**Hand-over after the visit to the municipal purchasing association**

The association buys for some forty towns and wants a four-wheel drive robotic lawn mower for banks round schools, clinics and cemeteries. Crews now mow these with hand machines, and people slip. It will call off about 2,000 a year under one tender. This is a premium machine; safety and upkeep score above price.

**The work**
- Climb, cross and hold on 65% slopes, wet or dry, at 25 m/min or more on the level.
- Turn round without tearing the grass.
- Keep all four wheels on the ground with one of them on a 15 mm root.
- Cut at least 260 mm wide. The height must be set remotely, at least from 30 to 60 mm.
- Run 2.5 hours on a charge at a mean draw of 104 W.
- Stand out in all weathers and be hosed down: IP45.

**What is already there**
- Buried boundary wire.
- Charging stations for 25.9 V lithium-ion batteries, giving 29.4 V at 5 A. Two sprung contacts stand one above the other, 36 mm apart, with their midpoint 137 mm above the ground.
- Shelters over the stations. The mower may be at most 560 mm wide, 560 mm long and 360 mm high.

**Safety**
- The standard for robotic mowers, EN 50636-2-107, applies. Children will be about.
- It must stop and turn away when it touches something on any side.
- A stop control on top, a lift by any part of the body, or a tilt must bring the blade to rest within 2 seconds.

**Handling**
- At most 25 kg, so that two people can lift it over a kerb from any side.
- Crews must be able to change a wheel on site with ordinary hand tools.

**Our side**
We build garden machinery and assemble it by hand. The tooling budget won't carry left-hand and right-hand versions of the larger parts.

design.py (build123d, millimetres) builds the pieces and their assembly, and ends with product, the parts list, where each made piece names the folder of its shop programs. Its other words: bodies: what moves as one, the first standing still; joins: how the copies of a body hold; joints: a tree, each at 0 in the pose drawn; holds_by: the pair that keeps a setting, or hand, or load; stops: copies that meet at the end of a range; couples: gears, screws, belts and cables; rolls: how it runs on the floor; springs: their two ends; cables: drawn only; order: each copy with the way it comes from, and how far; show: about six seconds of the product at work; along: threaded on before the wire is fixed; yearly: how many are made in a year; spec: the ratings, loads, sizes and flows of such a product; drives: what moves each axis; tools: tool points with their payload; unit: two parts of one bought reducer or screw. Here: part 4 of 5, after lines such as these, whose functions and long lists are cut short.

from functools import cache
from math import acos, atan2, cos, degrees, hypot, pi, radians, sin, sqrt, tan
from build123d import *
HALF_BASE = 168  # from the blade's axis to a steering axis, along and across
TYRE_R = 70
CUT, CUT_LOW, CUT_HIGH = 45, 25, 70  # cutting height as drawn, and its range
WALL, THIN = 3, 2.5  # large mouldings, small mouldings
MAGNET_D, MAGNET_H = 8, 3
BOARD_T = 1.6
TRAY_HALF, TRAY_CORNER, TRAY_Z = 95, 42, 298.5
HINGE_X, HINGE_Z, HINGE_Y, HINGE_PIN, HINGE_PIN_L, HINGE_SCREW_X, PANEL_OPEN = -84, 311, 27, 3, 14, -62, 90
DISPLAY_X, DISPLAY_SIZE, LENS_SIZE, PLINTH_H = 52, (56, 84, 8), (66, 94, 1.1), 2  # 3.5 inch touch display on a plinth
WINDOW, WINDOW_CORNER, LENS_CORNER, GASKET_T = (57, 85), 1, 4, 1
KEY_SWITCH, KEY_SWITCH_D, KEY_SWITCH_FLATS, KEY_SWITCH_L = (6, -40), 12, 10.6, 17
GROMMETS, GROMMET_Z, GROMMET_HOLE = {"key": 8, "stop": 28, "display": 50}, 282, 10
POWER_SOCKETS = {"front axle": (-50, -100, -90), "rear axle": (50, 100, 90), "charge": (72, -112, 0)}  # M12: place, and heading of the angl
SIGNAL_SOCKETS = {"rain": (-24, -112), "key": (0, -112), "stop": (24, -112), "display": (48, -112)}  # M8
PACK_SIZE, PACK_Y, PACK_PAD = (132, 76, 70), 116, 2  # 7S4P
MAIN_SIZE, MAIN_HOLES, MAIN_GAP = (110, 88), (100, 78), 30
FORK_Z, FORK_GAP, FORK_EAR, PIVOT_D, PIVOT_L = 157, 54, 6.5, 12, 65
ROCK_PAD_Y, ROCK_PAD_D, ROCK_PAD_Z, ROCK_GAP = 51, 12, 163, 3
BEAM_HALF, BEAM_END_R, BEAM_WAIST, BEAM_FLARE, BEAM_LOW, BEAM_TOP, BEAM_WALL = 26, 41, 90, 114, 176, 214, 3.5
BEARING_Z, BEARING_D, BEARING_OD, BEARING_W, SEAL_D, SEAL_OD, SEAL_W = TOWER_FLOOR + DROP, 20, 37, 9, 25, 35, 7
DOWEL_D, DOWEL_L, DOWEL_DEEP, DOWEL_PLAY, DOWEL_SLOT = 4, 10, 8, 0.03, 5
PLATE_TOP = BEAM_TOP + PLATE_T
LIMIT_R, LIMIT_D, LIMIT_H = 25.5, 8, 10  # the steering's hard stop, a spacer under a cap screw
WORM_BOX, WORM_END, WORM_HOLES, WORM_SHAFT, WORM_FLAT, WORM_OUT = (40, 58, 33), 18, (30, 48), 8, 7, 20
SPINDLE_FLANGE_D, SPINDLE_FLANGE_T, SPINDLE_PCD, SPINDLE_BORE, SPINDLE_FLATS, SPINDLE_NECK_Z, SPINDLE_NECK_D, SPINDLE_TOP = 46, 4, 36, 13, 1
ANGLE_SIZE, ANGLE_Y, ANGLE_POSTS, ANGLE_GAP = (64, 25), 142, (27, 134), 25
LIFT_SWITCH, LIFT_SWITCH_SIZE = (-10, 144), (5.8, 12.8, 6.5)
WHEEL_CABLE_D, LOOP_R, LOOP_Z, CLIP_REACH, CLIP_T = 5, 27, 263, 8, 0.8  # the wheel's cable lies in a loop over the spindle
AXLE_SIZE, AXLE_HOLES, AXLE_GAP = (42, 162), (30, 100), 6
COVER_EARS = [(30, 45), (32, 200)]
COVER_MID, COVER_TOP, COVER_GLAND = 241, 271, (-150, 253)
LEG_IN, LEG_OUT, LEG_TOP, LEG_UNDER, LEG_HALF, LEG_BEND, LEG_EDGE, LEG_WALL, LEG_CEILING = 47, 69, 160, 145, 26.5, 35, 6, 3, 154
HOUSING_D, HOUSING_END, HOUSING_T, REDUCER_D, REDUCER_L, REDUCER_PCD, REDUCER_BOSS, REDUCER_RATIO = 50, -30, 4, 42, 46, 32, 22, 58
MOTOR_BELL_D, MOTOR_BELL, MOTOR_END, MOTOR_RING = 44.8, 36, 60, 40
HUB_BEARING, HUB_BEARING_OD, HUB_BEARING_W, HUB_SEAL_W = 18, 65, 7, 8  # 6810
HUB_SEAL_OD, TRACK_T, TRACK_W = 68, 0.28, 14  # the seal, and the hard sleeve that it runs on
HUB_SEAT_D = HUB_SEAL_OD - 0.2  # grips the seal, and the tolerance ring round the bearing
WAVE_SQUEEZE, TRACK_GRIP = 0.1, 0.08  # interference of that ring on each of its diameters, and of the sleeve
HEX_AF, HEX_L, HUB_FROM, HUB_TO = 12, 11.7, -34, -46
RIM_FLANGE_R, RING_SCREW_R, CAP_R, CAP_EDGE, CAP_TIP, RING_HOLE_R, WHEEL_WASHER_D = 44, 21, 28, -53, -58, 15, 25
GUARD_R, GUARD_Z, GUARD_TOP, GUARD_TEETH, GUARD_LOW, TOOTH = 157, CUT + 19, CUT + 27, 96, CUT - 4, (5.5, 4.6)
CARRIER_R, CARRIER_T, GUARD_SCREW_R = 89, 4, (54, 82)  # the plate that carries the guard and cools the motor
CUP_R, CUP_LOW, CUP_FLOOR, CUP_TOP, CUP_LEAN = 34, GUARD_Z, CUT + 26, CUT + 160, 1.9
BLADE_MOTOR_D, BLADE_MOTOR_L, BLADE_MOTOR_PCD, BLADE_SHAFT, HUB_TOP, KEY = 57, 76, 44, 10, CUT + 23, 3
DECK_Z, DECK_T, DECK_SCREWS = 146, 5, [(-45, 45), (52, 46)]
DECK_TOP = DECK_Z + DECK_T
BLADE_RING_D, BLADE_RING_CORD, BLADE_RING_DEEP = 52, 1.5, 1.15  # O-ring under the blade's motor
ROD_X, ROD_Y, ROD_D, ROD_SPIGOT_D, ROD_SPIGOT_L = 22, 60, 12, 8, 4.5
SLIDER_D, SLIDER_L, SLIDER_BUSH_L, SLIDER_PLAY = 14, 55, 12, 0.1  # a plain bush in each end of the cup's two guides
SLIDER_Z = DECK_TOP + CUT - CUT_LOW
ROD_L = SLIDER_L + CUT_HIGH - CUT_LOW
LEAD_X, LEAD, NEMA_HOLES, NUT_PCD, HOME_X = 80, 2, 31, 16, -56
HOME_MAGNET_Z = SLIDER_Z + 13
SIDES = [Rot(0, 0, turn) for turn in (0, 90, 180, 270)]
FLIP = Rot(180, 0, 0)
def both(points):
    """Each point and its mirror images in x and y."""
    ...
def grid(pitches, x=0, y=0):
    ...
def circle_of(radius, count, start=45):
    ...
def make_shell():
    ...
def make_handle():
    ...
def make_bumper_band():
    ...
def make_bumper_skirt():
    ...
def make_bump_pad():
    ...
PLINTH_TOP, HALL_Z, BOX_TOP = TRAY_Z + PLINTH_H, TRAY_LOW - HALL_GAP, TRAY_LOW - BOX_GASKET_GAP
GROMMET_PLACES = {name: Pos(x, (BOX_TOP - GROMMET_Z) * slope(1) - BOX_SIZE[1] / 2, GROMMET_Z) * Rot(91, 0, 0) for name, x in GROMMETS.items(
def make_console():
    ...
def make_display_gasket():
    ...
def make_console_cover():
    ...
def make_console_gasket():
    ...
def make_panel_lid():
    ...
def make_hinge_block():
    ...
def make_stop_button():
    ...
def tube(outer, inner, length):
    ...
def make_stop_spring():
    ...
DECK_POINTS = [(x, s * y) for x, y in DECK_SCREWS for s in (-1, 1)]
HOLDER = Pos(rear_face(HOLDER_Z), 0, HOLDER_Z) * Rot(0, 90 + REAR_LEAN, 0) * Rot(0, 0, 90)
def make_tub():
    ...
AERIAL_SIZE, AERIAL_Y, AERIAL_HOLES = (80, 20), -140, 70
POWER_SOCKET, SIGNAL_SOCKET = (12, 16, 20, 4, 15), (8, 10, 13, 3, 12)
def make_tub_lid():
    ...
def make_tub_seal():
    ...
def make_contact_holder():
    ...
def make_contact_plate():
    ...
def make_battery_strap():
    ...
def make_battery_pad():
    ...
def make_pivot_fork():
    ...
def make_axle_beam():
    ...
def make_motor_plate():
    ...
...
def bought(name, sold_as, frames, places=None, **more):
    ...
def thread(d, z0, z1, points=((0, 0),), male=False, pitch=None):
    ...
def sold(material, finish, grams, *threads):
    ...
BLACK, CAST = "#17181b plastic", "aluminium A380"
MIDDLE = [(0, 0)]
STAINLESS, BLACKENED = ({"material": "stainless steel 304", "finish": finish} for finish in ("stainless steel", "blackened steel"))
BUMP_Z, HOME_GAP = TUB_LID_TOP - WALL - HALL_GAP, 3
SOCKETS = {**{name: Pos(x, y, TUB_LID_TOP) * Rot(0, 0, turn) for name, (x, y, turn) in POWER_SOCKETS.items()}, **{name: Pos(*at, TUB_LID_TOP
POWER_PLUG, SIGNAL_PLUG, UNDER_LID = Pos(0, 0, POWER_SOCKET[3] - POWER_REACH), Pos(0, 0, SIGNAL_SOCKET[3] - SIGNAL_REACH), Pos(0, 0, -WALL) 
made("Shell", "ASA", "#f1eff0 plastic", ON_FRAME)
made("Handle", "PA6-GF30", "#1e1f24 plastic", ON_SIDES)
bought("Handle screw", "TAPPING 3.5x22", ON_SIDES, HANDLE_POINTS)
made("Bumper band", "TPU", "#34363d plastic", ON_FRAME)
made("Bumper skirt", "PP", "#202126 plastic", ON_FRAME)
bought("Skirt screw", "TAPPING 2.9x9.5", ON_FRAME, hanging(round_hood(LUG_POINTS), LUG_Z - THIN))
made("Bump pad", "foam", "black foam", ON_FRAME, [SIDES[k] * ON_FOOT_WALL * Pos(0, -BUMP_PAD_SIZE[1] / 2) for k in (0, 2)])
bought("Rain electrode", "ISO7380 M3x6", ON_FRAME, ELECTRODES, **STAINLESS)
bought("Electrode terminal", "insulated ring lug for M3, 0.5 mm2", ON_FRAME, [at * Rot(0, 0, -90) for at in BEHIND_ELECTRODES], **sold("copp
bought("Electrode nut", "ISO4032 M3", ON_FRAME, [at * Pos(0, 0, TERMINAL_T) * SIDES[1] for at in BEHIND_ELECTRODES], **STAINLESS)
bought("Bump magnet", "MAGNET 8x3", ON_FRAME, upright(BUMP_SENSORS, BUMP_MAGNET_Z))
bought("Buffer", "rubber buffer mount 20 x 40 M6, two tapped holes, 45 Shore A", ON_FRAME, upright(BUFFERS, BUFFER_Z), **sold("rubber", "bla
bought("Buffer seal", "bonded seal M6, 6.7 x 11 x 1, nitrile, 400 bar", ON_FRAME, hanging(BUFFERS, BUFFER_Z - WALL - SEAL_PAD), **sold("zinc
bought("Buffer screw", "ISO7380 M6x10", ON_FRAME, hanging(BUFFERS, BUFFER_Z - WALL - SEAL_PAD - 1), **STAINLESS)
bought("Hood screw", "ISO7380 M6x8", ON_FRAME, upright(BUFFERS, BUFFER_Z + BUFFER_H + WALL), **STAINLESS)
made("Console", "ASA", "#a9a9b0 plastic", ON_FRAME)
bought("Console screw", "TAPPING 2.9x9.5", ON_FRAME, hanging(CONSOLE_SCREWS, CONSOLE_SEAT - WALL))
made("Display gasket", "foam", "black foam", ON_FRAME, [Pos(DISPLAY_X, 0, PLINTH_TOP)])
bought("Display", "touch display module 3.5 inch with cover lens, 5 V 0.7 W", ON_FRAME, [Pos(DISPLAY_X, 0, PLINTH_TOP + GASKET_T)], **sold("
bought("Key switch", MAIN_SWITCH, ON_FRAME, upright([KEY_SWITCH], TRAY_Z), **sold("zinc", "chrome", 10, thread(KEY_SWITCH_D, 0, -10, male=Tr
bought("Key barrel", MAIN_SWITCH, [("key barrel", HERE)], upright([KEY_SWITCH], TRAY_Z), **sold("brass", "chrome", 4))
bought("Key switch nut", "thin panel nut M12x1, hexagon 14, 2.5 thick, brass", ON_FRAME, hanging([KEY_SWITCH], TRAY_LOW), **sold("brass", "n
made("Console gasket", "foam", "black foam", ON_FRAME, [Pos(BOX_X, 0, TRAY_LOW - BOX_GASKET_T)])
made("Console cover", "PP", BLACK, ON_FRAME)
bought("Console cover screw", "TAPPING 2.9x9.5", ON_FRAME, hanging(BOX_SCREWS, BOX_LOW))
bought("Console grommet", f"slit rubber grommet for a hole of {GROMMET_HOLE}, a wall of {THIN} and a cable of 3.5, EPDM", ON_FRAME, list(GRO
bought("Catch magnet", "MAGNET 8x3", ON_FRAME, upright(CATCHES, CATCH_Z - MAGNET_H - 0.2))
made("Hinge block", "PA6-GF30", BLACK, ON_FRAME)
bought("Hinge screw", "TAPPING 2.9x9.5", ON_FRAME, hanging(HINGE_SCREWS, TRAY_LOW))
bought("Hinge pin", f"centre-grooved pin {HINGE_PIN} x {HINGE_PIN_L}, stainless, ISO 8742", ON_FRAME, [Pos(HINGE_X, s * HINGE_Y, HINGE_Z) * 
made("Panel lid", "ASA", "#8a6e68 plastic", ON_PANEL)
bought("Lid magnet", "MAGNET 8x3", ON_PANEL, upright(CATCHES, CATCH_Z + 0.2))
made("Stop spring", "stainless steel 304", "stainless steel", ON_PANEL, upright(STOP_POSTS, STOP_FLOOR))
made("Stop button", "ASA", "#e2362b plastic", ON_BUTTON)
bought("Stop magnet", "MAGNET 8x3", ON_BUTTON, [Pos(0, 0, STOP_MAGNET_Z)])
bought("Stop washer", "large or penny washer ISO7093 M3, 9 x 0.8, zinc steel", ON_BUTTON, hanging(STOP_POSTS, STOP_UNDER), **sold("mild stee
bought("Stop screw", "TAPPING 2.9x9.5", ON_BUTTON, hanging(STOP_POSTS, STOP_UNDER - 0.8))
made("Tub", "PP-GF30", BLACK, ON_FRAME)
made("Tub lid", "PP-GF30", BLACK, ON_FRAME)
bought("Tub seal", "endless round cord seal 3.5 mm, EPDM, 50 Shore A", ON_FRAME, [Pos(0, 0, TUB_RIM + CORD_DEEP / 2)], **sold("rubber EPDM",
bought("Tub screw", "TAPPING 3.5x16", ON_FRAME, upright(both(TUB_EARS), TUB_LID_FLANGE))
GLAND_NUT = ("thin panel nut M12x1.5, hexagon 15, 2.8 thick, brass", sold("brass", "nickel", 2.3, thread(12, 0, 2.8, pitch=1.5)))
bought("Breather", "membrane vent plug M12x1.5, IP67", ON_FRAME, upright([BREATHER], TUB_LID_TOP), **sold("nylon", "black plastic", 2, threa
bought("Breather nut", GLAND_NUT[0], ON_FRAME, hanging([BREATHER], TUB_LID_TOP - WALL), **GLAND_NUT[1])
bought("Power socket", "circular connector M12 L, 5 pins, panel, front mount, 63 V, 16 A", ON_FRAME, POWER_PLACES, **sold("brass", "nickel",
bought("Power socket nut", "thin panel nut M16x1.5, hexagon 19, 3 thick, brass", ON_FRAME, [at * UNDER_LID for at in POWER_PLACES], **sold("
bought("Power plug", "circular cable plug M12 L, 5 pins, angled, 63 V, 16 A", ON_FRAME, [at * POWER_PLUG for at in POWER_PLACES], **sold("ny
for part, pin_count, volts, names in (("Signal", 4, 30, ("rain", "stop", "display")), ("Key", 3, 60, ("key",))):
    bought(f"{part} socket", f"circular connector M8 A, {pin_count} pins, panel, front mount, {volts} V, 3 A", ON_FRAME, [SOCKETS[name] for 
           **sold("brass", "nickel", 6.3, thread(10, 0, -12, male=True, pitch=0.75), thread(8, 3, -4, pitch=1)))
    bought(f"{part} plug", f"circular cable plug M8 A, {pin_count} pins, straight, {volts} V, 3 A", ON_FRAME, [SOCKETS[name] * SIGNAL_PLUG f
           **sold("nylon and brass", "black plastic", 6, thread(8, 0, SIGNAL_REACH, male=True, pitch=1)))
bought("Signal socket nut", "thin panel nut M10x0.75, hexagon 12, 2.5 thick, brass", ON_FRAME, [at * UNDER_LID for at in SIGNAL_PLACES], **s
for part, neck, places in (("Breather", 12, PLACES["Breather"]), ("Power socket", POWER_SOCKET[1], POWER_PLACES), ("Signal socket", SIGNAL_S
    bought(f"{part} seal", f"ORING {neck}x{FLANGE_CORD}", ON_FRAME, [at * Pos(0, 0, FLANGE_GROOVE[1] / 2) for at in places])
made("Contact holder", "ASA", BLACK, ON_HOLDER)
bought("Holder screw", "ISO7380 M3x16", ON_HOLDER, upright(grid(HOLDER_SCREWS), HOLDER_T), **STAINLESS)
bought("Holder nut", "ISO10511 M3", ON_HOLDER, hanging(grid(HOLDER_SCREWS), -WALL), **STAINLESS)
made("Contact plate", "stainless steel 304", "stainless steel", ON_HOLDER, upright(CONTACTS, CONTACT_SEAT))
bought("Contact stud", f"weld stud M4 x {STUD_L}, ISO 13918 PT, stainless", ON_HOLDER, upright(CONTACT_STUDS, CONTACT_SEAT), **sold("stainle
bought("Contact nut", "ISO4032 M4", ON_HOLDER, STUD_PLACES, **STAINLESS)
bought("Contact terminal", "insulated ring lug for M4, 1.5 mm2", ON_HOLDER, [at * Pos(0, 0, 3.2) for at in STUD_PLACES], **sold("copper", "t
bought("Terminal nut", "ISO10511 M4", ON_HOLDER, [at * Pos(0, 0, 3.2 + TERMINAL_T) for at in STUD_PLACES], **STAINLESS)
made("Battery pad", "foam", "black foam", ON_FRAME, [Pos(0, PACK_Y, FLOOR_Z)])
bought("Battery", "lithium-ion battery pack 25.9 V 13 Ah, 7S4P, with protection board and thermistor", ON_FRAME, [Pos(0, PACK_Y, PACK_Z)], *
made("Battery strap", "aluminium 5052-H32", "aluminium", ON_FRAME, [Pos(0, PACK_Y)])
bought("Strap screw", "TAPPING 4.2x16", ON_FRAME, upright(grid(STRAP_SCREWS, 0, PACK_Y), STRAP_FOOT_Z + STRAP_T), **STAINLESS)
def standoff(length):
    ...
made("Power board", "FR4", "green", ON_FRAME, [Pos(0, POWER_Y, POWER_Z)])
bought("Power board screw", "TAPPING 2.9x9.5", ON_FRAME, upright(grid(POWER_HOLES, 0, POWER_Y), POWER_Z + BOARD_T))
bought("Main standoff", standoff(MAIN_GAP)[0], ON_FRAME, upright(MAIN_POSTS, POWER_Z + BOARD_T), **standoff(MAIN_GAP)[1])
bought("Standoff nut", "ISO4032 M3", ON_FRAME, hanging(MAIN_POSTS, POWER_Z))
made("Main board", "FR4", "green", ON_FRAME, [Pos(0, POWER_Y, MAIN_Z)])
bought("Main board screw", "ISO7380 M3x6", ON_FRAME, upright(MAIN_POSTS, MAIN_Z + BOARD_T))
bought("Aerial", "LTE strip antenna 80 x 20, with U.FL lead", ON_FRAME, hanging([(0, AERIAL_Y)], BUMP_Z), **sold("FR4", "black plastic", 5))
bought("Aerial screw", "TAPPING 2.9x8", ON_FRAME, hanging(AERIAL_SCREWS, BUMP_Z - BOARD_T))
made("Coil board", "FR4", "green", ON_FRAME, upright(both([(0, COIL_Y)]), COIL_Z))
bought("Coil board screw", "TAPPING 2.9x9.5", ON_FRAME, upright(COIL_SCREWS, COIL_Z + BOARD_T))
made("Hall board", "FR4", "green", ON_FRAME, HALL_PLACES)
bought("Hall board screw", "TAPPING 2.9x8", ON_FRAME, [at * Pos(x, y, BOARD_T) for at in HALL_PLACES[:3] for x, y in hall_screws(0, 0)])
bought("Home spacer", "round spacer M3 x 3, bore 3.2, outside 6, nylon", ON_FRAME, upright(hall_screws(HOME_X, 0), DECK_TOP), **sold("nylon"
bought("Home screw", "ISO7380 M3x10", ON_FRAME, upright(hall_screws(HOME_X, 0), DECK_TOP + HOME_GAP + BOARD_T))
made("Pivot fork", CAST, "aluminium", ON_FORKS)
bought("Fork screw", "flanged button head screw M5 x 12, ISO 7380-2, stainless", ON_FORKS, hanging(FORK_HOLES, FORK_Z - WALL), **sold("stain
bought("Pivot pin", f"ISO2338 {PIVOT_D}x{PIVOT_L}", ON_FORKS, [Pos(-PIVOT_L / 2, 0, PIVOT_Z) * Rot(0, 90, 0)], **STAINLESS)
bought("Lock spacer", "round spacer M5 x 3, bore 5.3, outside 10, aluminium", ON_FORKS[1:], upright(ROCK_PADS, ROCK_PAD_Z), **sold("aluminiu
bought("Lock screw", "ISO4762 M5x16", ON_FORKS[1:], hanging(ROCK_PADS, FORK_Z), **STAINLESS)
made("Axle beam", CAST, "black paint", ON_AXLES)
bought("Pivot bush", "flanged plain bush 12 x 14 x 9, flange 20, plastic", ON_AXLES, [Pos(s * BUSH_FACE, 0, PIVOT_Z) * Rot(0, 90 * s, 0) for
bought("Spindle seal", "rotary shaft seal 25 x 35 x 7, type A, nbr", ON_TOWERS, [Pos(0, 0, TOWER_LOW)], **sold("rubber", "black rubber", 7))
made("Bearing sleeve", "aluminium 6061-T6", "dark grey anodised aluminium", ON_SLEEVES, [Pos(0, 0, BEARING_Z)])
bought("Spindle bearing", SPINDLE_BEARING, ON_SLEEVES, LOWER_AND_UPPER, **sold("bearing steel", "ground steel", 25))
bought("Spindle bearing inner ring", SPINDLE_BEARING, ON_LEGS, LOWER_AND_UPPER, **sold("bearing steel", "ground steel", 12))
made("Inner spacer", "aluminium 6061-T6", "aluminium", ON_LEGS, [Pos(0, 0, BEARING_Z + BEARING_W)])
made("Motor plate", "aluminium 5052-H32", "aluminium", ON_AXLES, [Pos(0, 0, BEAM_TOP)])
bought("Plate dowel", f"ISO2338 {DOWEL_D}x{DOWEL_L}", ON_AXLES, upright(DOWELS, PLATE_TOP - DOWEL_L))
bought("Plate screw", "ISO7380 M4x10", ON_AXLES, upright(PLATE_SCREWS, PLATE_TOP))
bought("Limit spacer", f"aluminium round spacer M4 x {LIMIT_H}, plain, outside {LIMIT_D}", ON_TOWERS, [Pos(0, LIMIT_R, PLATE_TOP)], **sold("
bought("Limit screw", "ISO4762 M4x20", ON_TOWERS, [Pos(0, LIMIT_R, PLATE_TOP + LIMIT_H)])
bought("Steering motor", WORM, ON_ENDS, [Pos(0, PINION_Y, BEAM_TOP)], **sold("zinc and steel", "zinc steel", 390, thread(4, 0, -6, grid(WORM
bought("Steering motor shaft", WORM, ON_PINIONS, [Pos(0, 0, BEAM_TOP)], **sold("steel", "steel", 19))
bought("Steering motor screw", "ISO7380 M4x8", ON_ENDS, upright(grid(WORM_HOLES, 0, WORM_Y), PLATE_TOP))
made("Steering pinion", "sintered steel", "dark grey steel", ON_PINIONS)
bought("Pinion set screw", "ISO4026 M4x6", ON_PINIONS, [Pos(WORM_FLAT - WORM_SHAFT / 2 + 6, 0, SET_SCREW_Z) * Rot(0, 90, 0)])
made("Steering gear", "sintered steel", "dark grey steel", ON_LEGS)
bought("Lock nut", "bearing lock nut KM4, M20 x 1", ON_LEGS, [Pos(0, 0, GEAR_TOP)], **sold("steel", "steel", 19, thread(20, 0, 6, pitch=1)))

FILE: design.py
bought("Angle magnet", "ring magnet 25 x 16 x 4, diametric", ON_LEGS, [Pos(0, 0, SPINDLE_NECK_Z)], **sold("neodymium", "nickel", 8.5))
bought("Angle standoff", standoff(ANGLE_GAP)[0], ON_ENDS, upright([(s * ANGLE_POSTS[0], ANGLE_POSTS[1]) for s in (-1, 1)], PLATE_TOP), **standoff(ANGLE_GAP)[1])
made("Angle board", "FR4", "green", ON_ENDS, [Pos(0, ANGLE_Y, ANGLE_Z)])
bought("Lift switch", "ultra-subminiature lever microswitch, 0.25 N, gold contacts 30 V 0.1 A, board pins", ON_ENDS, upright([LIFT_SWITCH], ANGLE_Z), **sold("nylon and brass", "black plastic", 0.6))
bought("Cable clip", f"nylon P-clip for a cable of {WHEEL_CABLE_D}, M3", ON_ENDS, upright([ANGLE_POSTS], ANGLE_Z + BOARD_T), **sold("nylon", "white plastic", 0.3))
bought("Angle board screw", "ISO7380 M3x8", ON_ENDS, [Pos(-ANGLE_POSTS[0], ANGLE_POSTS[1], ANGLE_Z + BOARD_T), Pos(*ANGLE_POSTS, ANGLE_Z + BOARD_T + 2 * CLIP_T)])
bought("Axle standoff", standoff(AXLE_GAP)[0], ON_AXLES, upright(grid(AXLE_HOLES), PLATE_TOP), **standoff(AXLE_GAP)[1])
made("Axle board", "FR4", "green", ON_AXLES, [Pos(0, 0, AXLE_Z)])
bought("Axle board screw", "ISO7380 M3x6", ON_AXLES, upright(grid(AXLE_HOLES), AXLE_Z + BOARD_T))
made("Axle cover", "PP-GF30", BLACK, ON_AXLES)
bought("Axle seal", "endless round cord seal 2 mm, EPDM", ON_AXLES, [Pos(0, 0, BEAM_TOP + COVER_CORD_DEEP / 2)], **sold("rubber EPDM", "black rubber", 3.5))
bought("Cover screw", "ISO7380 M4x10", ON_AXLES, upright(both(COVER_EARS), COVER_FLANGE), **STAINLESS)
bought("Axle gland", "GLAND M12", ON_AXLES, [COVER_GLAND_AT], finish="black plastic")
bought("Axle gland nut", GLAND_NUT[0], ON_AXLES, [COVER_GLAND_AT * Pos(0, 0, -THIN) * FLIP], **GLAND_NUT[1])

# legs and wheels
BUNG_L = 8
GEARMOTOR = "flat brushless gear motor 24 V 50 W with Hall sensors and spring-applied brake, 42 mm, planetary 58:1, IP65 with potted lead"
HUB_BEARING_NAME = "sealed thin section bearing 6810-2RS, 50 x 65 x 7, radial, 6.1 kN"
made("Leg", CAST, "#1b1c20 paint", ON_LEGS)
made("Spindle", "stainless steel 303", "stainless steel", ON_LEGS, threads=thread(20, SPINDLE_NECK_Z, SPINDLE_THREAD_END, male=True, pitch=1))
bought("Cable bung", f"slit rubber cable bung for a bore of {SPINDLE_BORE} and a cable of {WHEEL_CABLE_D}, {BUNG_L} long, EPDM", ON_LEGS, [Pos(0, 0, SPINDLE_TOP - BUNG_L)], **sold("rubber EPDM", "black rubber", 1.2))
bought("Spindle screw", "ISO7380 M5x10", ON_LEGS, upright(SPINDLE_SCREWS, SPINDLE_FLANGE_TOP), **BLACKENED)
made("Leg cover", "PP", BLACK, ON_LEGS)
bought("Leg cover screw", "ISO7380 M3x8", ON_DRIVES, hanging(LEG_COVER_SCREWS, LEG_IN), **BLACKENED)
made("Motor housing", CAST, "aluminium", ON_DRIVES)
bought("Housing screw", "ISO4762 M4x10", ON_DRIVES, hanging(HOUSING_SCREWS, HOUSING_FLANGE), **STAINLESS)
bought("Wheel stator", GEARMOTOR, ON_DRIVES, **sold("steel and copper", "black paint", 240))
bought("Wheel rotor", GEARMOTOR, ON_ROTORS, **sold("steel and magnets", "steel", 65))
bought("Reducer ring", GEARMOTOR, ON_DRIVES, **sold("steel", "steel", 200, thread(4, REDUCER_FACE, REDUCER_FACE + 8, REDUCER_SCREWS)))
bought("Reducer output", GEARMOTOR, ON_WHEELS, **sold("steel and acetal", "steel", 160, thread(6, HEX_END, HUB_TO + 14)))
bought("Reducer screw", "ISO7380 M4x10", ON_DRIVES, hanging(REDUCER_SCREWS, HOUSING_END))
bought("Motor seal", "ORING 41x2.5", ON_DRIVES, [Pos(0, 0, MOTOR_RING)])
bought("Hub bearing inner ring", HUB_BEARING_NAME, ON_DRIVES, [Pos(0, 0, HUB_BEARING)], **sold("bearing steel", "ground steel", 21))
bought("Hub bearing", HUB_BEARING_NAME, ON_WHEELS, [Pos(0, 0, HUB_BEARING)], **sold("bearing steel", "ground steel", 30))
bought("Tolerance ring", "tolerance ring 65 x 7, wave 1.5, stainless spring steel", ON_WHEELS, [Pos(0, 0, HUB_BEARING)], **sold("stainless steel", "stainless steel", 4))
bought("Seal track", f"shaft wear sleeve {HOUSING_D} x {TRACK_W}, wall {TRACK_T}, hard stainless, plunge ground", ON_DRIVES, [Pos(0, 0, HOUSING_FLANGE - TRACK_W)], **sold("stainless steel", "ground steel", 5))
bought("Hub seal", "rotary shaft seal 50 x 68 x 8, type AS with dust lip, nbr", ON_WHEELS, hanging(MIDDLE, HUB_SEAL + HUB_SEAL_W), **sold("rubber", "black rubber", 23))
made("Rim", "PBT-GF30", BLACK, ON_WHEELS)
made("Tyre", "rubber NR", "#26272b rubber", ON_WHEELS)
made("Tyre foam", "foam", "grey foam", ON_WHEELS)
made("Bead ring", "PA6-GF30", BLACK, ON_WHEELS)
bought("Bead screw", "TAPPING 3.5x9.5", ON_WHEELS, hanging(RING_SCREWS, RING_FLOOR))
bought("Wheel washer", "large or penny washer M6, 25 x 1.5, zinc steel", ON_WHEELS, hanging(MIDDLE, HEX_END), **sold("mild steel", "zinc steel", 5.4))
bought("Wheel screw", "ISO7380 M6x12", ON_WHEELS, hanging(MIDDLE, HEX_END - 1.5), **STAINLESS)  # 6 N m, with thread locker
made("Hub cap", "PP", BLACK, ON_WHEELS)

# cutter
STEPPER = "stepper motor NEMA 17, 1 A, with lead screw Tr8 x 2 and flanged nut"
BLADE_MOTOR = "brushless motor 24 V 140 W 3000 rpm with Hall sensors and thermistor, 57 mm, two sealed ball bearings"
ROD_TOP = DECK_TOP + ROD_L
bought("Bellows", "round bellows 70 x 90, EPDM, with two flanges", ON_FRAME, **sold("rubber EPDM", "black rubber", 55))
made("Cutter deck", "aluminium 6061-T6", "aluminium", ON_FRAME, [Pos(0, 0, DECK_Z)])
bought("Deck screw", "TAPPING 4.2x16", ON_FRAME, upright(DECK_POINTS, DECK_TOP), **STAINLESS)
made("Guide rod", "hardened shaft steel", "ground steel", ON_FRAME, upright(RODS, DECK_TOP))
bought("Rod foot washer", "large or penny washer ISO7093 M5, 15 x 1, zinc steel", ON_FRAME, hanging(RODS, DECK_Z), **sold("mild steel", "zinc steel", 1.2))
bought("Rod screw", "ISO4762 M5x12", ON_FRAME, hanging(RODS, DECK_Z - 1))
bought("Rod washer", "large or penny washer M5, 25 x 1.5, zinc steel", ON_FRAME, upright(RODS, ROD_TOP), **sold("mild steel", "zinc steel", 5.5))
bought("Rod top screw", "ISO7380 M5x10", ON_FRAME, upright(RODS, ROD_TOP + 1.5))
bought("Height motor", STEPPER, ON_FRAME, [Pos(LEAD_X, 0, DECK_Z)], **sold("steel and copper", "black paint", 214, thread(3, 0, -4.5, grid((NEMA_HOLES, NEMA_HOLES)))))
bought("Height motor screw", "ISO4762 M3x8", ON_FRAME, upright(NEMA_SCREWS, DECK_TOP))
bought("Lead screw", STEPPER, [("lead screw", HERE)], [Pos(LEAD_X, 0, DECK_Z)], **sold("stainless steel", "stainless steel", 35))
bought("Lead nut", STEPPER, ON_CARRIAGE, [Pos(LEAD_X, 0, CUP_TOP - WALL)], **sold("brass", "brass", 14, thread(3, 0, -3.5, circle_of(NUT_PCD / 2, 4))))
bought("Lead nut screw", "ISO4762 M3x6", ON_CARRIAGE, upright(NUT_SCREWS, CUP_TOP))
made("Cutter cup", CAST, "aluminium", ON_CARRIAGE)
bought("Linear bush", f"plain sleeve bush {ROD_D} x {SLIDER_D} x {SLIDER_BUSH_L}, plastic", ON_CARRIAGE, upright(RODS, SLIDER_Z) + hanging(RODS, SLIDER_Z + SLIDER_L), **sold("bearing plastic", "grey plastic", 0.7))
bought("Home magnet", "MAGNET 8x3", ON_CARRIAGE, [Pos(HOME_X, 0, HOME_MAGNET_Z)])
bought("Blade motor seal", f"ORING {BLADE_RING_D}x{BLADE_RING_CORD}", ON_CARRIAGE, [Pos(0, 0, CUP_FLOOR - BLADE_RING_DEEP / 2)])
bought("Blade stator", BLADE_MOTOR, ON_CARRIAGE, **sold("steel and copper", "black paint", 620, thread(4, CUP_FLOOR, CUP_FLOOR + 10, BLADE_MOTOR_SCREWS)))
bought("Blade rotor", BLADE_MOTOR, ON_BLADE, **sold("steel and magnets", "steel", 280, thread(5, CUT + 0.5, CUT + 13)))
bought("Blade motor screw", "ISO7380 M4x16", ON_CARRIAGE, hanging(BLADE_MOTOR_SCREWS, CUP_LOW), **STAINLESS)
made("Guard carrier", "aluminium 5052-H32", "aluminium", ON_CARRIAGE, [Pos(0, 0, GUARD_Z - CARRIER_T)])
bought("Carrier screw", "ISO7380 M4x10", ON_CARRIAGE, hanging(CARRIER_SCREWS, GUARD_Z - CARRIER_T), **STAINLESS)
made("Blade guard", "PP-GF30", BLACK, ON_CARRIAGE)
bought("Guard screw", "TAPPING 4.2x16", ON_CARRIAGE, hanging(GUARD_SCREWS, GUARD_Z - CARRIER_T), **STAINLESS)
bought("Key", f"parallel key {KEY} x {KEY} x {KEY_L}, DIN 6885 B", ON_BLADE, [Pos(BLADE_SHAFT / 2 - 0.3, 0, KEY_Z)], **sold("steel C45", "steel", 1))
made("Blade hub", "aluminium 6061-T6", "aluminium", ON_BLADE)
bought("Hub washer", "large or penny washer ISO7093 M5, 15 x 1, zinc steel", ON_BLADE, hanging(MIDDLE, CUT), **sold("mild steel", "zinc steel", 1.2))
bought("Hub screw", "ISO7380 M5x12", ON_BLADE, hanging(MIDDLE, CUT - 1), **STAINLESS)
made("Blade", "stainless steel 420", "stainless steel", ON_BLADE, [Pos(0, 0, CUT)])
bought("Blade screw", "ISO7380 M5x10", ON_BLADE, hanging(BLADE_SCREWS, CUT), **STAINLESS)


def copies(name, piece):
    return [place * piece for place in PLACES[name]]


def screws(name):
    standard, size = PIECES[name]["bought"].split()
    d, length = (float(v) for v in size.lstrip("M").split("x"))
    return copies(name, make_screw(standard, d, length))


# ================================================================ order of assembly
def point(place, x=0, y=0, z=0):
    return [round(v, 3) + 0 for v in (place * Pos(x, y, z)).position]


def heading(place, x=0, y=0, z=1):
    return [round(v, 4) + 0 for v in ((place * Pos(x, y, z)).position - place.position).normalized()]


def share(name, k=0, of=1):
    """The numbers of the copies that belong to the k-th of several like groups."""
    each = len(PLACES[name]) // of
    return range(k * each + 1, (k + 1) * each + 1)


def put(name, travel, k=0, of=1, way=(0, 0, 1), together=()):
    """Steps that bring a piece's copies in along their own axis, with the other parts of a bought unit."""
    steps = {}
    for n in share(name, k, of):
        steps.setdefault((tuple(heading(PLACES[name][n - 1], *way)), n if together else 0), []).extend(f"{part}-{n}" for part in (name, *together))
    return [{"put": names, "from": list(direction), "travel": travel} for (direction, _), names in steps.items()]


def first(*names):
    return [{"put": list(names)}]


def group(name, *steps):
    return [{"group": name, "steps": sum(steps, [])}]


def put_group(name, direction, travel):
    return [{"put": [f"@{name}"], "from": list(direction), "travel": travel}]


def put_by(name, *moves):
    return [{"put": [name], "path": [[round(v, 3) for v in move] for move in moves]}]


ABOVE, BELOW = (0, 0, 1), (0, 0, -1)


def corner_steps(k):
    n, at, name = k + 1, {"k": k, "of": 4}, NAMES[k]
    outboard, inboard = heading(HUBS[k]), heading(HUBS[k], z=-1)
    return (
        group(f"{name} gearmotor", first(*[f"{part}-{n}" for part in ("Reducer ring", "Reducer output", "Wheel stator", "Wheel rotor")]), put("Motor seal", 25, **at))
        + group(f"{name} drive", first(f"Motor housing-{n}"), put("Seal track", 72, way=BELOW, **at), put_group(f"{name} gearmotor", outboard, 95), put("Reducer screw", 12, **at))
        + group(f"{name} tyre", first(f"Tyre-{n}"), put("Tyre foam", 85, way=BELOW, **at))
        + group(f"{name} wheel", first(f"Rim-{n}"), put("Tolerance ring", 30, **at), put("Hub bearing", 30, together=["Hub bearing inner ring"], **at), put("Hub seal", 22, way=BELOW, **at),
                put_group(f"{name} tyre", inboard, 95), put("Bead ring", 15, way=BELOW, **at), put("Bead screw", 12, **at))
        + group(f"{name} leg", first(f"Leg-{n}"), put("Spindle", 8, **at), put("Spindle screw", 12, **at), put_group(f"{name} drive", inboard, 30), put("Housing screw", 12, **at), put("Cable bung", 10, **at),
                put("Leg cover", 80, way=(0, -1, 0), **at), put("Leg cover screw", 10, **at), put_group(f"{name} wheel", inboard, 95),
                put("Wheel washer", 10, **at), put("Wheel screw", 14, **at), put("Hub cap", 12, way=BELOW, **at))
    )


def tower_groups(k):
    ring = ["Spindle bearing inner ring"]
    return (group(f"{NAMES[k]} sleeve", first(f"Bearing sleeve-{k + 1}"), put("Spindle bearing", 12, 2 * k, 8, BELOW, ring), put("Inner spacer", 28, k, 4), put("Spindle bearing", 12, 2 * k + 1, 8, together=ring))
            + group(f"{NAMES[k]} angle board", first(f"Angle board-{k + 1}"), put("Lift switch", 5, k, 4, BELOW)))


def tower_steps(k):
    return put("Spindle seal", 10, k, 4, BELOW) + put_group(f"{NAMES[k]} sleeve", ABOVE, 38)


def steering_steps(k):
    return (put_group(f"{NAMES[k]} leg", BELOW, 85) + put("Steering gear", 37, k, 4) + put("Lock nut", 18, k, 4) + put("Steering pinion", 18, k, 4) + put("Pinion set screw", 8, k, 4)
            + put("Angle magnet", 8, k, 4) + put("Angle standoff", 8, k, 4) + put_group(f"{NAMES[k]} angle board", ABOVE, 18) + put("Cable clip", 5, k, 4) + put("Angle board screw", 10, k, 4))


def axle_steps(k):
    n, at, name, ends = k + 1, {"k": k, "of": 2}, ("front", "rear")[k], (2 * k, 2 * k + 1)
    lock = put("Lock spacer", 45, way=(1, 0, 0)) + put("Lock screw", 18) if k else []
    return (
        sum(map(tower_groups, ends), [])
        + group(f"{name} motor plate", first(f"Motor plate-{n}"), put("Steering motor", 25, way=BELOW, together=["Steering motor shaft"], **at), put("Steering motor screw", 10, **at))
        + group(f"{name} cover", first(f"Axle cover-{n}"), put("Axle seal", 5, way=BELOW, **at), put("Axle gland", 10, **at), put("Axle gland nut", 8, **at))
        + group(f"{name} axle", first(f"Axle beam-{n}"), put("Pivot bush", 10, **at), *map(tower_steps, ends), put("Plate dowel", 10, **at), put_group(f"{name} motor plate", ABOVE, 40), put("Plate screw", 12, **at),
                put("Limit spacer", 5, **at), put("Limit screw", 22, **at), *map(steering_steps, ends), put("Axle standoff", 8, **at), put("Axle board", 10, **at), put("Axle board screw", 8, **at),
                put_group(f"{name} cover", ABOVE, 40), put("Cover screw", 12, **at), put("Pivot fork", 45, way=BELOW, **at), put("Pivot pin", 70, **at), lock)
    )


def behind_electrode(name, clear):
    return [step for n, at in enumerate(PLACES[name], 1) for step in put_by(f"{name}-{n}", [clear * v for v in heading(at)], (0, 0, -25))]


ORDER = (
    [step for k in range(4) for step in corner_steps(k)] + axle_steps(0) + axle_steps(1)
    + [step for k in range(2) for step in group(f"contact {k + 1}", first(f"Contact plate-{k + 1}"), put("Contact stud", 5, k, 2, BELOW))]
    + group("deck", first("Cutter deck-1"), put("Guide rod", 10), put("Rod foot washer", 5), put("Rod screw", 14), put("Height motor", 105, way=BELOW, together=["Lead screw"]), put("Height motor screw", 10),
            put("Home spacer", 5), put("Hall board", 5, 3, 4), put("Home screw", 12))
    + group("cup", first("Cutter cup-1"), put("Linear bush", 14, way=BELOW), put("Lead nut", 20, way=BELOW), put("Lead nut screw", 8), put("Home magnet", 5, way=BELOW), put("Blade motor seal", 160),
            put("Blade stator", 165, together=["Blade rotor"]), put("Blade motor screw", 18))
    + group("guard", first("Blade guard-1"), put("Guard carrier", 25, way=BELOW), put("Guard screw", 18))
    + group("console cover", first("Console cover-1"), put("Console grommet", 8))
    + group("battery", first("Battery-1"), put("Battery pad", 5, way=BELOW))
    + group("power board", first("Power board-1"), put("Main standoff", 8), put("Standoff nut", 8))
    + group("tub lid", first("Tub lid-1"), put("Tub seal", 6, way=BELOW), *[put(f"{part} seal", 3) + put(part, 22) + put(f"{part} nut", 18) for part in ("Power socket", "Breather")],
            put("Signal socket seal", 3), put("Signal socket", 22), put("Key socket", 22), put("Signal socket nut", 18),
            put("Buffer", 25), put("Buffer seal", 5), put("Buffer screw", 12),
            put("Aerial", 10), put("Aerial screw", 10), put("Hall board", 6, 1, 4), put("Hall board", 6, 2, 4), put("Hall board screw", 10, 1, 3), put("Hall board screw", 10, 2, 3))
    + group("stop button", first("Stop button-1"), put("Stop magnet", 5, way=BELOW))
    + group("panel", first("Panel lid-1"), put("Lid magnet", 5, way=BELOW), put("Stop spring", 15), put_group("stop button", ABOVE, 22), put("Stop washer", 5), put("Stop screw", 12),
            put("Hinge block", 15, way=BELOW), [step for k in (0, 1) for step in put_by(f"Hinge pin-{k + 1}", [(HINGE_PIN_L + 4) * v for v in heading(PLACES["Hinge pin"][k])], (0, 0, -15))])
    + group("console", first("Console-1"), put("Catch magnet", 5), put("Display gasket", 20), put("Display", 25), put("Key switch", 25, together=["Key barrel"]), put("Key switch nut", 20),
            put_group("panel", ABOVE, 25), put("Hinge screw", 12),
            put("Hall board", 6, 0, 4), put("Hall board screw", 10, 0, 3), put("Console gasket", 10, way=BELOW), put_group("console cover", BELOW, 25), put("Console cover screw", 12))
    + group("hood", first("Shell-1"), *[put_by(f"Bump pad-{n}", (0, inward, 0), (0, 0, -20)) for n, inward in ((1, -3), (2, 3))],
            put("Bumper band", 115), put("Bumper skirt", 25, way=BELOW), put("Skirt screw", 12), put("Bump magnet", 5, way=BELOW), put("Rain electrode", 8),
            behind_electrode("Electrode terminal", 3.2), behind_electrode("Electrode nut", 2.4), put_group("console", ABOVE, 45), put("Console screw", 12))
    + first("Tub-1") + put("Contact holder", 10) + put("Holder screw", 18) + put("Holder nut", 8)
    + put_group("contact 1", heading(HOLDER), 24) + put_group("contact 2", heading(HOLDER), 24) + put("Contact nut", 12) + put("Contact terminal", 9) + put("Terminal nut", 8)
    + put("Bellows", 85) + put_group("deck", ABOVE, 90) + put("Deck screw", 18) + put_group("cup", ABOVE, 210) + put("Rod washer", 5) + put("Rod top screw", 12)
    + put("Coil board", 115) + put("Coil board screw", 12) + put_group("power board", ABOVE, 80) + put("Power board screw", 12) + put("Main board", 40) + put("Main board screw", 8)
    + put_group("battery", ABOVE, 92) + put("Battery strap", 80) + put("Strap screw", 18) + put_group("tub lid", ABOVE, 65) + put("Tub screw", 18)
    + put_by("@front axle", (0, 0, 46), (-200, 0, 0)) + put_by("@rear axle", (0, 0, 46), (200, 0, 0)) + put("Fork screw", 95)
    + put_group("guard", BELOW, 80) + put("Carrier screw", 12) + put("Key", 5, way=(1, 0, 0)) + put("Blade hub", 26, way=BELOW) + put("Hub washer", 5) + put("Hub screw", 14)
    + put("Blade", 10, way=BELOW) + put("Blade screw", 12)
    # The plugs hang on the leads of axles, contacts and hood; the hood is held above the tub while its four go in
    + put("Power plug", 12) + put("Signal plug", 10) + put("Key plug", 10) + put_group("hood", ABOVE, 110) + put("Hood screw", 45) + [step for k in range(4) for step in put("Handle", 75, k, 4)] + put("Handle screw", 25)
)


# ================================================================ cables
def run(body, frame, *stops):
    """Points of a cable's way, each with its direction, given in one frame."""
    return [[body, point(frame, *stop[:3]), heading(frame, *stop[3:])] for stop in stops]


def cable(d, *runs, finish="black rubber"):
    return {"d": d, "finish": finish, "through": sum(runs, [])}

def plug(kind, name):
    """Down into a plug that stands on a board of the frame."""
    return run("frame", PLACES[f"{kind.capitalize()} board"][0], (*PLUGS[kind][name], BOARD_T + 0.5, 0, 0, -1))


def lead(kind, name, k=0):
    """Up out of such a plug."""
    return run("frame", PLACES[f"{kind.capitalize()} board"][k], (*PLUGS[kind][name], BOARD_T + 0.5, 0, 0, 1))


def onto_lid(name, x=0, y=0):
    """Into a plug on the tub's lid."""
    if name in POWER_SOCKETS:
        return run("frame", SOCKETS[name] * POWER_PLUG, (POWER_ARM, x, POWER_BEND + y, -1, 0, 0))
    return run("frame", SOCKETS[name] * SIGNAL_PLUG, (x, y, SIGNAL_L, 0, 0, -1))


def under_lid(name):
    """Down from its socket."""
    return run("frame", SOCKETS[name], (0, 0, -(POWER_SOCKET if name in POWER_SOCKETS else SIGNAL_SOCKET)[4] - SOLDER_END, 0, 0, -1))


def fixed(*stops):
    return run("frame", HERE, *stops)


def wheel_loop():
    """A turn and a quarter round the spindle, falling towards the clip: steering winds it tighter or wider, and doesn't twist the cable."""
    return [(LOOP_R * cos(radians(a)), HALF_BASE + LOOP_R * sin(radians(a)), LOOP_Z - fall, sin(radians(a)), -cos(radians(a)), -lean)
            for a, fall, lean in ((45, -1.5, 0), (0, -1.5, 0), (-45, -1, 0.04), (-90, 0.5, 0.06), (-135, 1.7, 0.06), (-180, 3, 0.06), (-225, 4.5, 0.07), (-270, 6, 0.09), (-315, 8.5, 0.12), (-360, 11, 0.15))]


def corner_cables(k):
    body, end, leg, board = END_BODIES[k], ENDS[k], LEG_BODIES[k], AXLE_Z + BOARD_T
    wheel, halls, angle, steer = (PLUGS["axle"][f"{name} 2"] for name in ("wheel", "halls", "angle", "steer"))
    sensor, past = PLUGS["angle"]["axle"], AXLE_SIZE[1] / 2 + 5
    clip = (ANGLE_POSTS[0] - CLIP_REACH, ANGLE_POSTS[1], ANGLE_Z + BOARD_T + WHEEL_CABLE_D / 2 + CLIP_T + 0.05)
    fork = (10, 106, 241, -0.4, -1, -0.5)  # where the Hall sensors' cores leave the jacket
    return [
        cable(WHEEL_CABLE_D, run(leg, CORNERS[k], (0, MOTOR_LEAD_AT, TYRE_R + MOTOR_BELL_D / 2, 0, 0, 1), (0, 56, 127, 0, 0, 1), (0, 33, 150, 0, -1, 0), (0, 15.2, 150, 0, -1, 0), (0, 0, 165.2, 0, 0, 1), (0, 0, SPINDLE_TOP, 0, 0, 1)),
              run(body, end, (-3, HALF_BASE + 15, LOOP_Z + 1, 0.25, 1, 0.15), *wheel_loop(), (clip[0], clip[1] + 5, clip[2], 0, -1, 0), (clip[0], clip[1] - 5, clip[2], 0, -1, 0), fork, (wheel[0], wheel[1] + 6, board + 3.5, 0, -1, 0))),
        cable(2.5, run(body, end, fork, (4, 84, 236, 0, -1, 0), (10, 66, 235.5, 0.7, -0.7, 0), (*halls, board + 0.5, 0, 0, -1))),
        cable(2.5, run(body, end, (sensor[0], ANGLE_Y + sensor[1], ANGLE_Z + BOARD_T + 2, 0, -1, 0), (-3, 112, 241, -0.1, -1, -0.3), (-6, 88, 236, -0.1, -1, 0), (-12, 66, 235.5, -0.5, -1, 0), (*angle, board + 0.5, 0, 0, -1))),
        cable(2.5, run(body, end, (10.4, 22.2, BEAM_TOP - WORM_BOX[2] / 2, 0, -0.85, 0.5), (9, 9, 205.5, -0.1, -0.8, 0.6), (8, 3, 214.5, 0, 0, 1), (8, 9, 219.5, 0, 1, 0), (8, past - 10, 219.5, 0, 1, 0),
                       (steer[0] - 2, past + 1, 227, 0.2, 0, 1), (steer[0], past - 5, 236, 0, -1, 0), (*steer, board + 0.5, 0, 0, -1))),
    ]


def axle_cables(k):
    body, supply, name, board = AXLE_BODIES[k], PLUGS["axle"]["supply"], ("front axle", "rear axle")[k], AXLE_Z + BOARD_T
    inside = run(body, AXLES[k], (supply[0], supply[1] - 7, board + 3.2, 0, -1, 0), (supply[0] + 1, -108, 238, 0, -1, 0.8), (15, -134, COVER_GLAND[1], 0, -1, 0.1))
    outside = run(body, AXLES[k] * COVER_GLAND_AT, (0, 0, -9, 0, 0, 1), (0, 0, 23, 0, 0, 1)) + run("frame", SIDES[2 * k], (-72, -151, 250, 1, 0, 0)) + onto_lid(name)
    bus = run(body, AXLES[k], (supply[0] + 1, -108, 238, 0, 1, -0.3), (2, -86, 233.5, -0.3, 1, 0), (-7, -71, 233, -0.4, 1, 0), (*PLUGS["axle"]["bus"], board + 0.5, 0, 0, -1))
    return [cable(6, inside, outside), cable(2, bus)]


def console_lead(name, *start):
    """Out of the console's cover by its grommet, and down into the plug."""
    through = run("frame", GROMMET_PLACES[name], (0, 0, -THIN - 3, 0, 0, 1), (0, 0, 3, 0, 0, 1))
    return cable(3.5, *start, through, fixed((SIGNAL_SOCKETS[name][0], -98, GROMMET_Z, 0, -1, 0)), onto_lid(name))


def terminal(name, k, d):
    return run("frame", PLACES[name][k], (TERMINAL_L, 0, 0.55 * d, 1, 0, 0))


# Rails. Battery: 25.9 V, 25 A fuse. Charge: 29.4 V 5 A from the contact plates, through a 7.5 A fuse and diodes, so the plates are dead off the station.
# Logic: from the battery through a 2 A fuse and the key switch under the panel's lid, then 12 V 1 A, 5 V 3 A and 3.3 V converters; 3.8 V 3 A for the modem on the main board.
# With the key off nothing draws current, and the safety relay has no supply.
# Drive: 25.9 V, 20 A, behind the relay on the power board; a diode leads the current of braking motors past the open relay to the battery.
# The stop button's Hall board drops the relay, and so cuts all drives, when the button is pressed, the lid is opened or any core of its lead breaks.
# The controller drops it when a leg sinks, the hood rises or the mower tilts, and keeps it down until the mower is started again.
# On slopes over 45% an uphill leg goes light and may sink by itself, so there the controller heeds only the other legs, the hood and the tilt, and drops the relay too when the tilt grows after a leg has sunk.
# Three branches, each with a 10 A fuse and plugs for 15 A or more: two axles (6 A, 12 A peak) and the blade. The controllers hold their sum to 20 A.
# Blade motor (6.8 A, 15 A peak): bridge on the power board, which brakes it by shorting the windings; three cores, and six for Hall sensors and thermistor.
# Height motor (1 A): stepper driver on the power board; its lead screw locks itself.
# Axle boards: one five-core cable each, by a plug on the tub's lid, for the branch, CAN and ENABLE, which is high only while the relay's coil is on.
# Wheel motors (2.3 A, 3.6 A peak): two bridges on each axle board; nine-core flexing cable, whose two plugs pass through the spindle's bore.
# Their brakes (12 V, 2 W) are lifted only while both ENABLE and the axle's controller allow it, whatever the motors feed back.
# Steering motors (0.6 A, 2.2 A peak): two bridges on each axle board, twin cable; their worms lock. Angle boards with their lift switches: axle board, four-core cable.
# Display, stop, two bump and one home Hall board, two boundary coil boards and four rain electrodes: inputs of the main board.
# The wires of the contacts, and those of the electrodes, enter their plug in one sleeve.
# The leads to the hood and under the tub's lid are 150 longer than drawn and lie in a loop, so that either can be lifted to unplug it
CABLES = [
    *[c for k in range(4) for c in corner_cables(k)],
    *[c for k in range(2) for c in axle_cables(k)],
    cable(6, under_lid("front axle"), fixed((-77, -110, 158, 0, 0, -1)), plug("power", "front axle")),
    cable(2, fixed((-77, -110, 158, 0, 0, -1)), plug("power", "front bus")),
    cable(6, under_lid("rear axle"), fixed((70, 94, 188, 1, -0.5, -0.2), (94, 62, 175, 0.2, -1, -0.4), (98, 20, 162, 0, -1, 0), (97, -70, 170, 0, -1, 0.2), (85, -112, 172, -0.4, -1, -0.3), (77, -127, 152, 0, 0, -1)), plug("power", "rear axle")),
    cable(2, fixed((77, -127, 152, 0, 0, -1)), plug("power", "rear bus")),
    cable(6, fixed((-50, PACK_Y - PACK_SIZE[1] / 2, 168, 0, -1, 0), (-84, 20, 168, -0.1, -1, 0), (-84, -40, 165, 0.1, -1, 0)), plug("power", "battery"), finish="red rubber"),
    cable(6, run("carriage", HERE, (-8, -8, CUP_FLOOR + BLADE_MOTOR_L, 0, 0, 1), (-8, -8, CUP_TOP, 0, 0, 1)),
          fixed((-28, -34, 246, -0.6, -0.8, 0), (-54, -62, 205, -0.2, -0.4, -1), (-62, -114, 180, -0.2, -1, -0.2), (-74, -136, 156, 0, 0, -1)), plug("power", "blade")),
    cable(2.5, fixed((-74, -136, 156, 0, -0.5, -1)), plug("power", "blade sensors")),
    cable(3.5, fixed((LEAD_X, -27, DECK_Z - 29, 0, -1, 0), (78, -52, 135, 0, -0.4, 1), (70, -70, 152, -0.4, -1, 0)), plug("power", "height")),
    cable(4, lead("power", "main"), run("frame", PLACES["Main board"][0], (*PLUGS["main"]["power"], -0.5, 0, 0, 1)), finish="grey plastic"),
    cable(1.2, fixed((AERIAL_HOLES / 4, AERIAL_Y, BUMP_Z - BOARD_T / 2, 0, 0, -1), (44, -122, 196, 0.2, 1, -0.6)), plug("main", "antenna")),
    cable(2.5, lead("hall", "main", 3), fixed((-66, -14, 166, 0, -1, 0), (-42, -70, 176, 0.5, -1, 0)), plug("main", "home")),
    cable(2.5, lead("hall", "main", 1), fixed((16, -172, 192, 1, 0.5, -0.8)), plug("main", "bump 1")),
    cable(2.5, lead("hall", "main", 2), fixed((-20, 186, 203, -1, -0.5, 0), (-94, 110, 200, 0, -1, 0), (-94, -50, 200, 0, -1, 0), (-30, -92, 192, 1, 0, -0.2)), plug("main", "bump 2")),
    cable(3, lead("coil", "main", 0), fixed((-20, -180, 160, -0.2, 0, 1), (-29, -171, 178, -0.4, 1, 0)), plug("main", "coil 1")),
    cable(3, lead("coil", "main", 1), fixed((-15, 180, 175, -0.4, -0.1, 1), (-88, 110, 192, 0, -1, 0), (-88, -50, 192, 0, -1, 0), (-40, -88, 184, 1, 0, -0.2)), plug("main", "coil 2")),
    console_lead("display", fixed((DISPLAY_X, -36, PLINTH_TOP + GASKET_T - DISPLAY_SIZE[2], 0, 0, -1))),
    console_lead("key", fixed((*KEY_SWITCH, TRAY_Z - KEY_SWITCH_L - 2, 0, -1, 0))),
    console_lead("stop", lead("hall", "main", 0), fixed((15, -12, 278, 0.5, -1, 0))),
    *[cable(3, under_lid(name), plug("main", name)) for name in ("rain", "display")],
    cable(3, under_lid("stop"), fixed((12, -106, 190, -1, 0, -0.8)), plug("main", "stop")),
    cable(3, under_lid("key"), fixed((16, -126, 196, 1, -0.4, -0.2), (52, -141, 186, 1, -0.2, -0.4)), plug("power", "key")),
    cable(5, under_lid("charge"), plug("power", "charge"), finish="red rubber"),
    *[cable(1.5, terminal("Electrode terminal", k, 3), fixed((sx * 135, -22 + 3 * s, 262, -0.5 * sx, -1, 0), (sx * 100, -112 + 2 * s, 278 + 2 * s, -sx, -0.5, 0.1), (-24 + sx * 24, -130, 282 + s, -sx, 0, 0)), onto_lid("rain", 0.8 * sx, 0.8 * s))
      for k, (sx, s) in enumerate([(-1, -1), (-1, 1), (1, 1), (1, -1)])],
    *[cable(2.6, terminal("Contact terminal", k, 4), fixed((180, -52, 130 + 14 * k, -1, -0.2, 0), (122 + 4 * k, -49, 175, 0, 0, 1), (122 + 4 * k, -56, 225, 0, -0.4, 1), (117 + 3 * k, -94, 249, 0, -1, 0.1)),
            onto_lid("charge", 1.4 - 2.8 * k), finish=("black rubber", "red rubber")[k]) for k in range(2)],
]


if __name__ == "__main__":
    magnet, nut_3 = make_pin(MAGNET_D, MAGNET_H), make_nut(3, 5.5, 2.4)
    gland_nut = make_nut(12, 15, 2.8)
    assembly = Compound(children=[
        *copies("Shell", make_shell()),  # Shell
        *copies("Handle", make_handle()),  # Handle
        *screws("Handle screw"),  # Handle screw
        *copies("Bumper band", make_bumper_band()),  # Bumper band
        *copies("Bumper skirt", make_bumper_skirt()),  # Bumper skirt
        *screws("Skirt screw"),  # Skirt screw
        *copies("Bump pad", make_bump_pad()),  # Bump pad
        *screws("Rain electrode"),  # Rain electrode
        *copies("Electrode terminal", make_ring_terminal(3)),  # Electrode terminal
        *copies("Electrode nut", nut_3),  # Electrode nut
        *copies("Bump magnet", magnet),  # Bump magnet
        *copies("Buffer", make_buffer()),  # Buffer
        *copies("Buffer seal", tube(11, 6.7, 1)),  # Buffer seal
        *screws("Buffer screw"),  # Buffer screw
        *screws("Hood screw"),  # Hood screw
        *copies("Console", make_console()),  # Console
        *screws("Console screw"),  # Console screw
        *copies("Display", make_display()),  # Display
        *copies("Display gasket", make_display_gasket()),  # Display gasket
        *copies("Key switch", make_key_switch()),  # Key switch
        *copies("Key barrel", make_key_barrel()),  # Key barrel
        *copies("Key switch nut", make_nut(KEY_SWITCH_D, 14, 2.5)),  # Key switch nut
        *copies("Console gasket", make_console_gasket()),  # Console gasket
        *copies("Console cover", make_console_cover()),  # Console cover
        *screws("Console cover screw"),  # Console cover screw
        *copies("Console grommet", make_grommet(3.5)),  # Console grommet
        *copies("Catch magnet", magnet),  # Catch magnet
        *copies("Hinge block", make_hinge_block()),  # Hinge block
        *screws("Hinge screw"),  # Hinge screw
        *copies("Hinge pin", make_hinge_pin()),  # Hinge pin
        *copies("Panel lid", make_panel_lid()),  # Panel lid
        *copies("Lid magnet", magnet),  # Lid magnet
        *copies("Stop spring", make_stop_spring()),  # Stop spring
        *copies("Stop button", make_stop_button()),  # Stop button
        *copies("Stop magnet", magnet),  # Stop magnet
        *copies("Stop washer", tube(9, 3.2, 0.8)),  # Stop washer
        *screws("Stop screw"),  # Stop screw
        *copies("Tub", make_tub()),  # Tub
        *copies("Tub lid", make_tub_lid()),  # Tub lid
        *copies("Tub seal", make_tub_seal()),  # Tub seal
        *screws("Tub screw"),  # Tub screw
        *copies("Breather", make_breather()),  # Breather
        *copies("Breather nut", gland_nut),  # Breather nut
        *copies("Power socket", make_socket(*POWER_SOCKET)),  # Power socket
        *copies("Power socket nut", make_nut(16, 19, 3)),  # Power socket nut

        *copies("Power plug", make_power_plug()),  # Power plug
        *copies("Signal socket", make_socket(*SIGNAL_SOCKET)),  # Signal socket
        *copies("Signal socket nut", make_nut(10, 12, 2.5)),  # Signal socket nut
        *copies("Signal plug", make_signal_plug()),  # Signal plug
        *copies("Key socket", make_socket(*SIGNAL_SOCKET)),  # Key socket
        *copies("Key plug", make_signal_plug()),  # Key plug
        *copies("Breather seal", make_o_ring(12, FLANGE_CORD)),  # Breather seal
        *copies("Power socket seal", make_o_ring(POWER_SOCKET[1], FLANGE_CORD)),  # Power socket seal
        *copies("Signal socket seal", make_o_ring(SIGNAL_SOCKET[1], FLANGE_CORD)),  # Signal socket seal
        *copies("Contact holder", make_contact_holder()),  # Contact holder
        *screws("Holder screw"),  # Holder screw
        *copies("Holder nut", make_nylon_nut(3, 5.5, 2.4, 1.6)),  # Holder nut
        *copies("Contact plate", make_contact_plate()),  # Contact plate
        *copies("Contact stud", make_weld_stud()),  # Contact stud
        *copies("Contact nut", make_nut(4, 7, 3.2)),  # Contact nut
        *copies("Contact terminal", make_ring_terminal(4)),  # Contact terminal
        *copies("Terminal nut", make_nylon_nut(4, 7, 3.2, 1.8)),  # Terminal nut
        *copies("Battery pad", make_battery_pad()),  # Battery pad
        *copies("Battery", make_battery()),  # Battery
        *copies("Battery strap", make_battery_strap()),  # Battery strap
        *screws("Strap screw"),  # Strap screw
        *copies("Power board", make_power_board()),  # Power board
        *screws("Power board screw"),  # Power board screw
        *copies("Main standoff", make_standoff(MAIN_GAP)),  # Main standoff
        *copies("Standoff nut", nut_3),  # Standoff nut
        *copies("Main board", make_main_board()),  # Main board
        *screws("Main board screw"),  # Main board screw
        *copies("Aerial", make_aerial()),  # Aerial
        *screws("Aerial screw"),  # Aerial screw
        *copies("Coil board", make_coil_board()),  # Coil board
        *screws("Coil board screw"),  # Coil board screw
        *copies("Hall board", make_hall_board()),  # Hall board
        *screws("Hall board screw"),  # Hall board screw
        *copies("Home spacer", tube(6, 3.2, HOME_GAP)),  # Home spacer
        *screws("Home screw"),  # Home screw
        *copies("Pivot fork", make_pivot_fork()),  # Pivot fork
        *copies("Fork screw", make_flange_screw()),  # Fork screw
        *copies("Pivot pin", make_pin(PIVOT_D, PIVOT_L)),  # Pivot pin
        *copies("Lock spacer", tube(10, 5.3, ROCK_GAP)),  # Lock spacer
        *screws("Lock screw"),  # Lock screw
        *copies("Axle beam", make_axle_beam()),  # Axle beam
        *copies("Pivot bush", make_pivot_bush()),  # Pivot bush
        *copies("Spindle seal", make_lip_seal(SEAL_D, SEAL_OD, SEAL_W)),  # Spindle seal
        *copies("Spindle bearing", tube(BEARING_OD, 26.3, BEARING_W)),  # Spindle bearing
        *copies("Spindle bearing inner ring", tube(26.2, BEARING_D, BEARING_W)),  # Spindle bearing inner ring
        *copies("Bearing sleeve", make_bearing_sleeve()),  # Bearing sleeve
        *copies("Inner spacer", make_inner_spacer()),  # Inner spacer
        *copies("Motor plate", make_motor_plate()),  # Motor plate
        *copies("Plate dowel", make_pin(DOWEL_D, DOWEL_L)),  # Plate dowel
        *screws("Plate screw"),  # Plate screw
        *copies("Limit spacer", tube(LIMIT_D, 4.3, LIMIT_H)),  # Limit spacer
        *screws("Limit screw"),  # Limit screw
        *copies("Steering motor", make_worm_gearbox()),  # Steering motor
        *copies("Steering motor shaft", make_worm_shaft()),  # Steering motor shaft
        *screws("Steering motor screw"),  # Steering motor screw
        *copies("Steering pinion", make_steering_pinion()),  # Steering pinion
        *copies("Pinion set screw", make_set_screw()),  # Pinion set screw
        *copies("Steering gear", make_steering_gear()),  # Steering gear
        *copies("Lock nut", make_lock_nut()),  # Lock nut
        *copies("Angle magnet", tube(25, SPINDLE_NECK_D + 0.1, 4)),  # Angle magnet
        *copies("Angle standoff", make_standoff(ANGLE_GAP)),  # Angle standoff
        *copies("Angle board", make_angle_board()),  # Angle board
        *copies("Lift switch", make_lift_switch()),  # Lift switch
        *copies("Cable clip", make_cable_clip()),  # Cable clip
        *screws("Angle board screw"),  # Angle board screw
        *copies("Axle standoff", make_standoff(AXLE_GAP)),  # Axle standoff
        *copies("Axle board", make_axle_board()),  # Axle board
        *screws("Axle board screw"),  # Axle board screw
        *copies("Axle cover", make_axle_cover()),  # Axle cover
        *copies("Axle seal", make_axle_seal()),  # Axle seal
        *screws("Cover screw"),  # Cover screw
        *copies("Axle gland", make_gland()),  # Axle gland
        *copies("Axle gland nut", gland_nut),  # Axle gland nut
        *copies("Leg", make_leg()),  # Leg
        *copies("Spindle", make_spindle()),  # Spindle
        *copies("Cable bung", tube(SPINDLE_BORE + 0.7, WHEEL_CABLE_D, BUNG_L)),  # Cable bung
        *screws("Spindle screw"),  # Spindle screw
        *copies("Leg cover", make_leg_cover()),  # Leg cover
        *screws("Leg cover screw"),  # Leg cover screw
        *copies("Motor housing", make_motor_housing()),  # Motor housing
        *screws("Housing screw"),  # Housing screw
        *copies("Wheel stator", make_wheel_stator()),  # Wheel stator
        *copies("Wheel rotor", make_wheel_rotor()),  # Wheel rotor
        *copies("Reducer ring", make_reducer_ring()),  # Reducer ring
        *copies("Reducer output", make_reducer_output()),  # Reducer output
        *screws("Reducer screw"),  # Reducer screw
        *copies("Motor seal", make_o_ring(MOTOR_RING_D, 2.5)),  # Motor seal
        *copies("Hub bearing inner ring", tube(55, HOUSING_D, HUB_BEARING_W)),  # Hub bearing inner ring
        *copies("Hub bearing", tube(HUB_BEARING_OD, 55.1, HUB_BEARING_W)),  # Hub bearing
        *copies("Tolerance ring", tube(HUB_SEAT_D + WAVE_SQUEEZE, HUB_BEARING_OD - WAVE_SQUEEZE, HUB_BEARING_W)),  # Tolerance ring
        *copies("Seal track", tube(HOUSING_D + 2 * TRACK_T, HOUSING_D - TRACK_GRIP, TRACK_W)),  # Seal track
        *copies("Hub seal", make_lip_seal(HOUSING_D + 2 * TRACK_T, HUB_SEAL_OD, HUB_SEAL_W)),  # Hub seal
        *copies("Rim", make_rim()),  # Rim
        *copies("Tyre", make_tyre()),  # Tyre
        *copies("Tyre foam", make_tyre_foam()),  # Tyre foam
        *copies("Bead ring", make_bead_ring()),  # Bead ring
        *screws("Bead screw"),  # Bead screw
        *copies("Wheel washer", tube(WHEEL_WASHER_D, 6.4, 1.5)),  # Wheel washer
        *screws("Wheel screw"),  # Wheel screw
        *copies("Hub cap", make_hub_cap()),  # Hub cap
        *copies("Bellows", make_bellows()),  # Bellows
        *copies("Cutter deck", make_cutter_deck()),  # Cutter deck
        *screws("Deck screw"),  # Deck screw
        *copies("Guide rod", make_guide_rod()),  # Guide rod
        *copies("Rod foot washer", tube(15, 5.3, 1)),  # Rod foot washer
        *screws("Rod screw"),  # Rod screw
        *copies("Rod washer", tube(25, 5.3, 1.5)),  # Rod washer
        *screws("Rod top screw"),  # Rod top screw
        *copies("Height motor", make_stepper()),  # Height motor
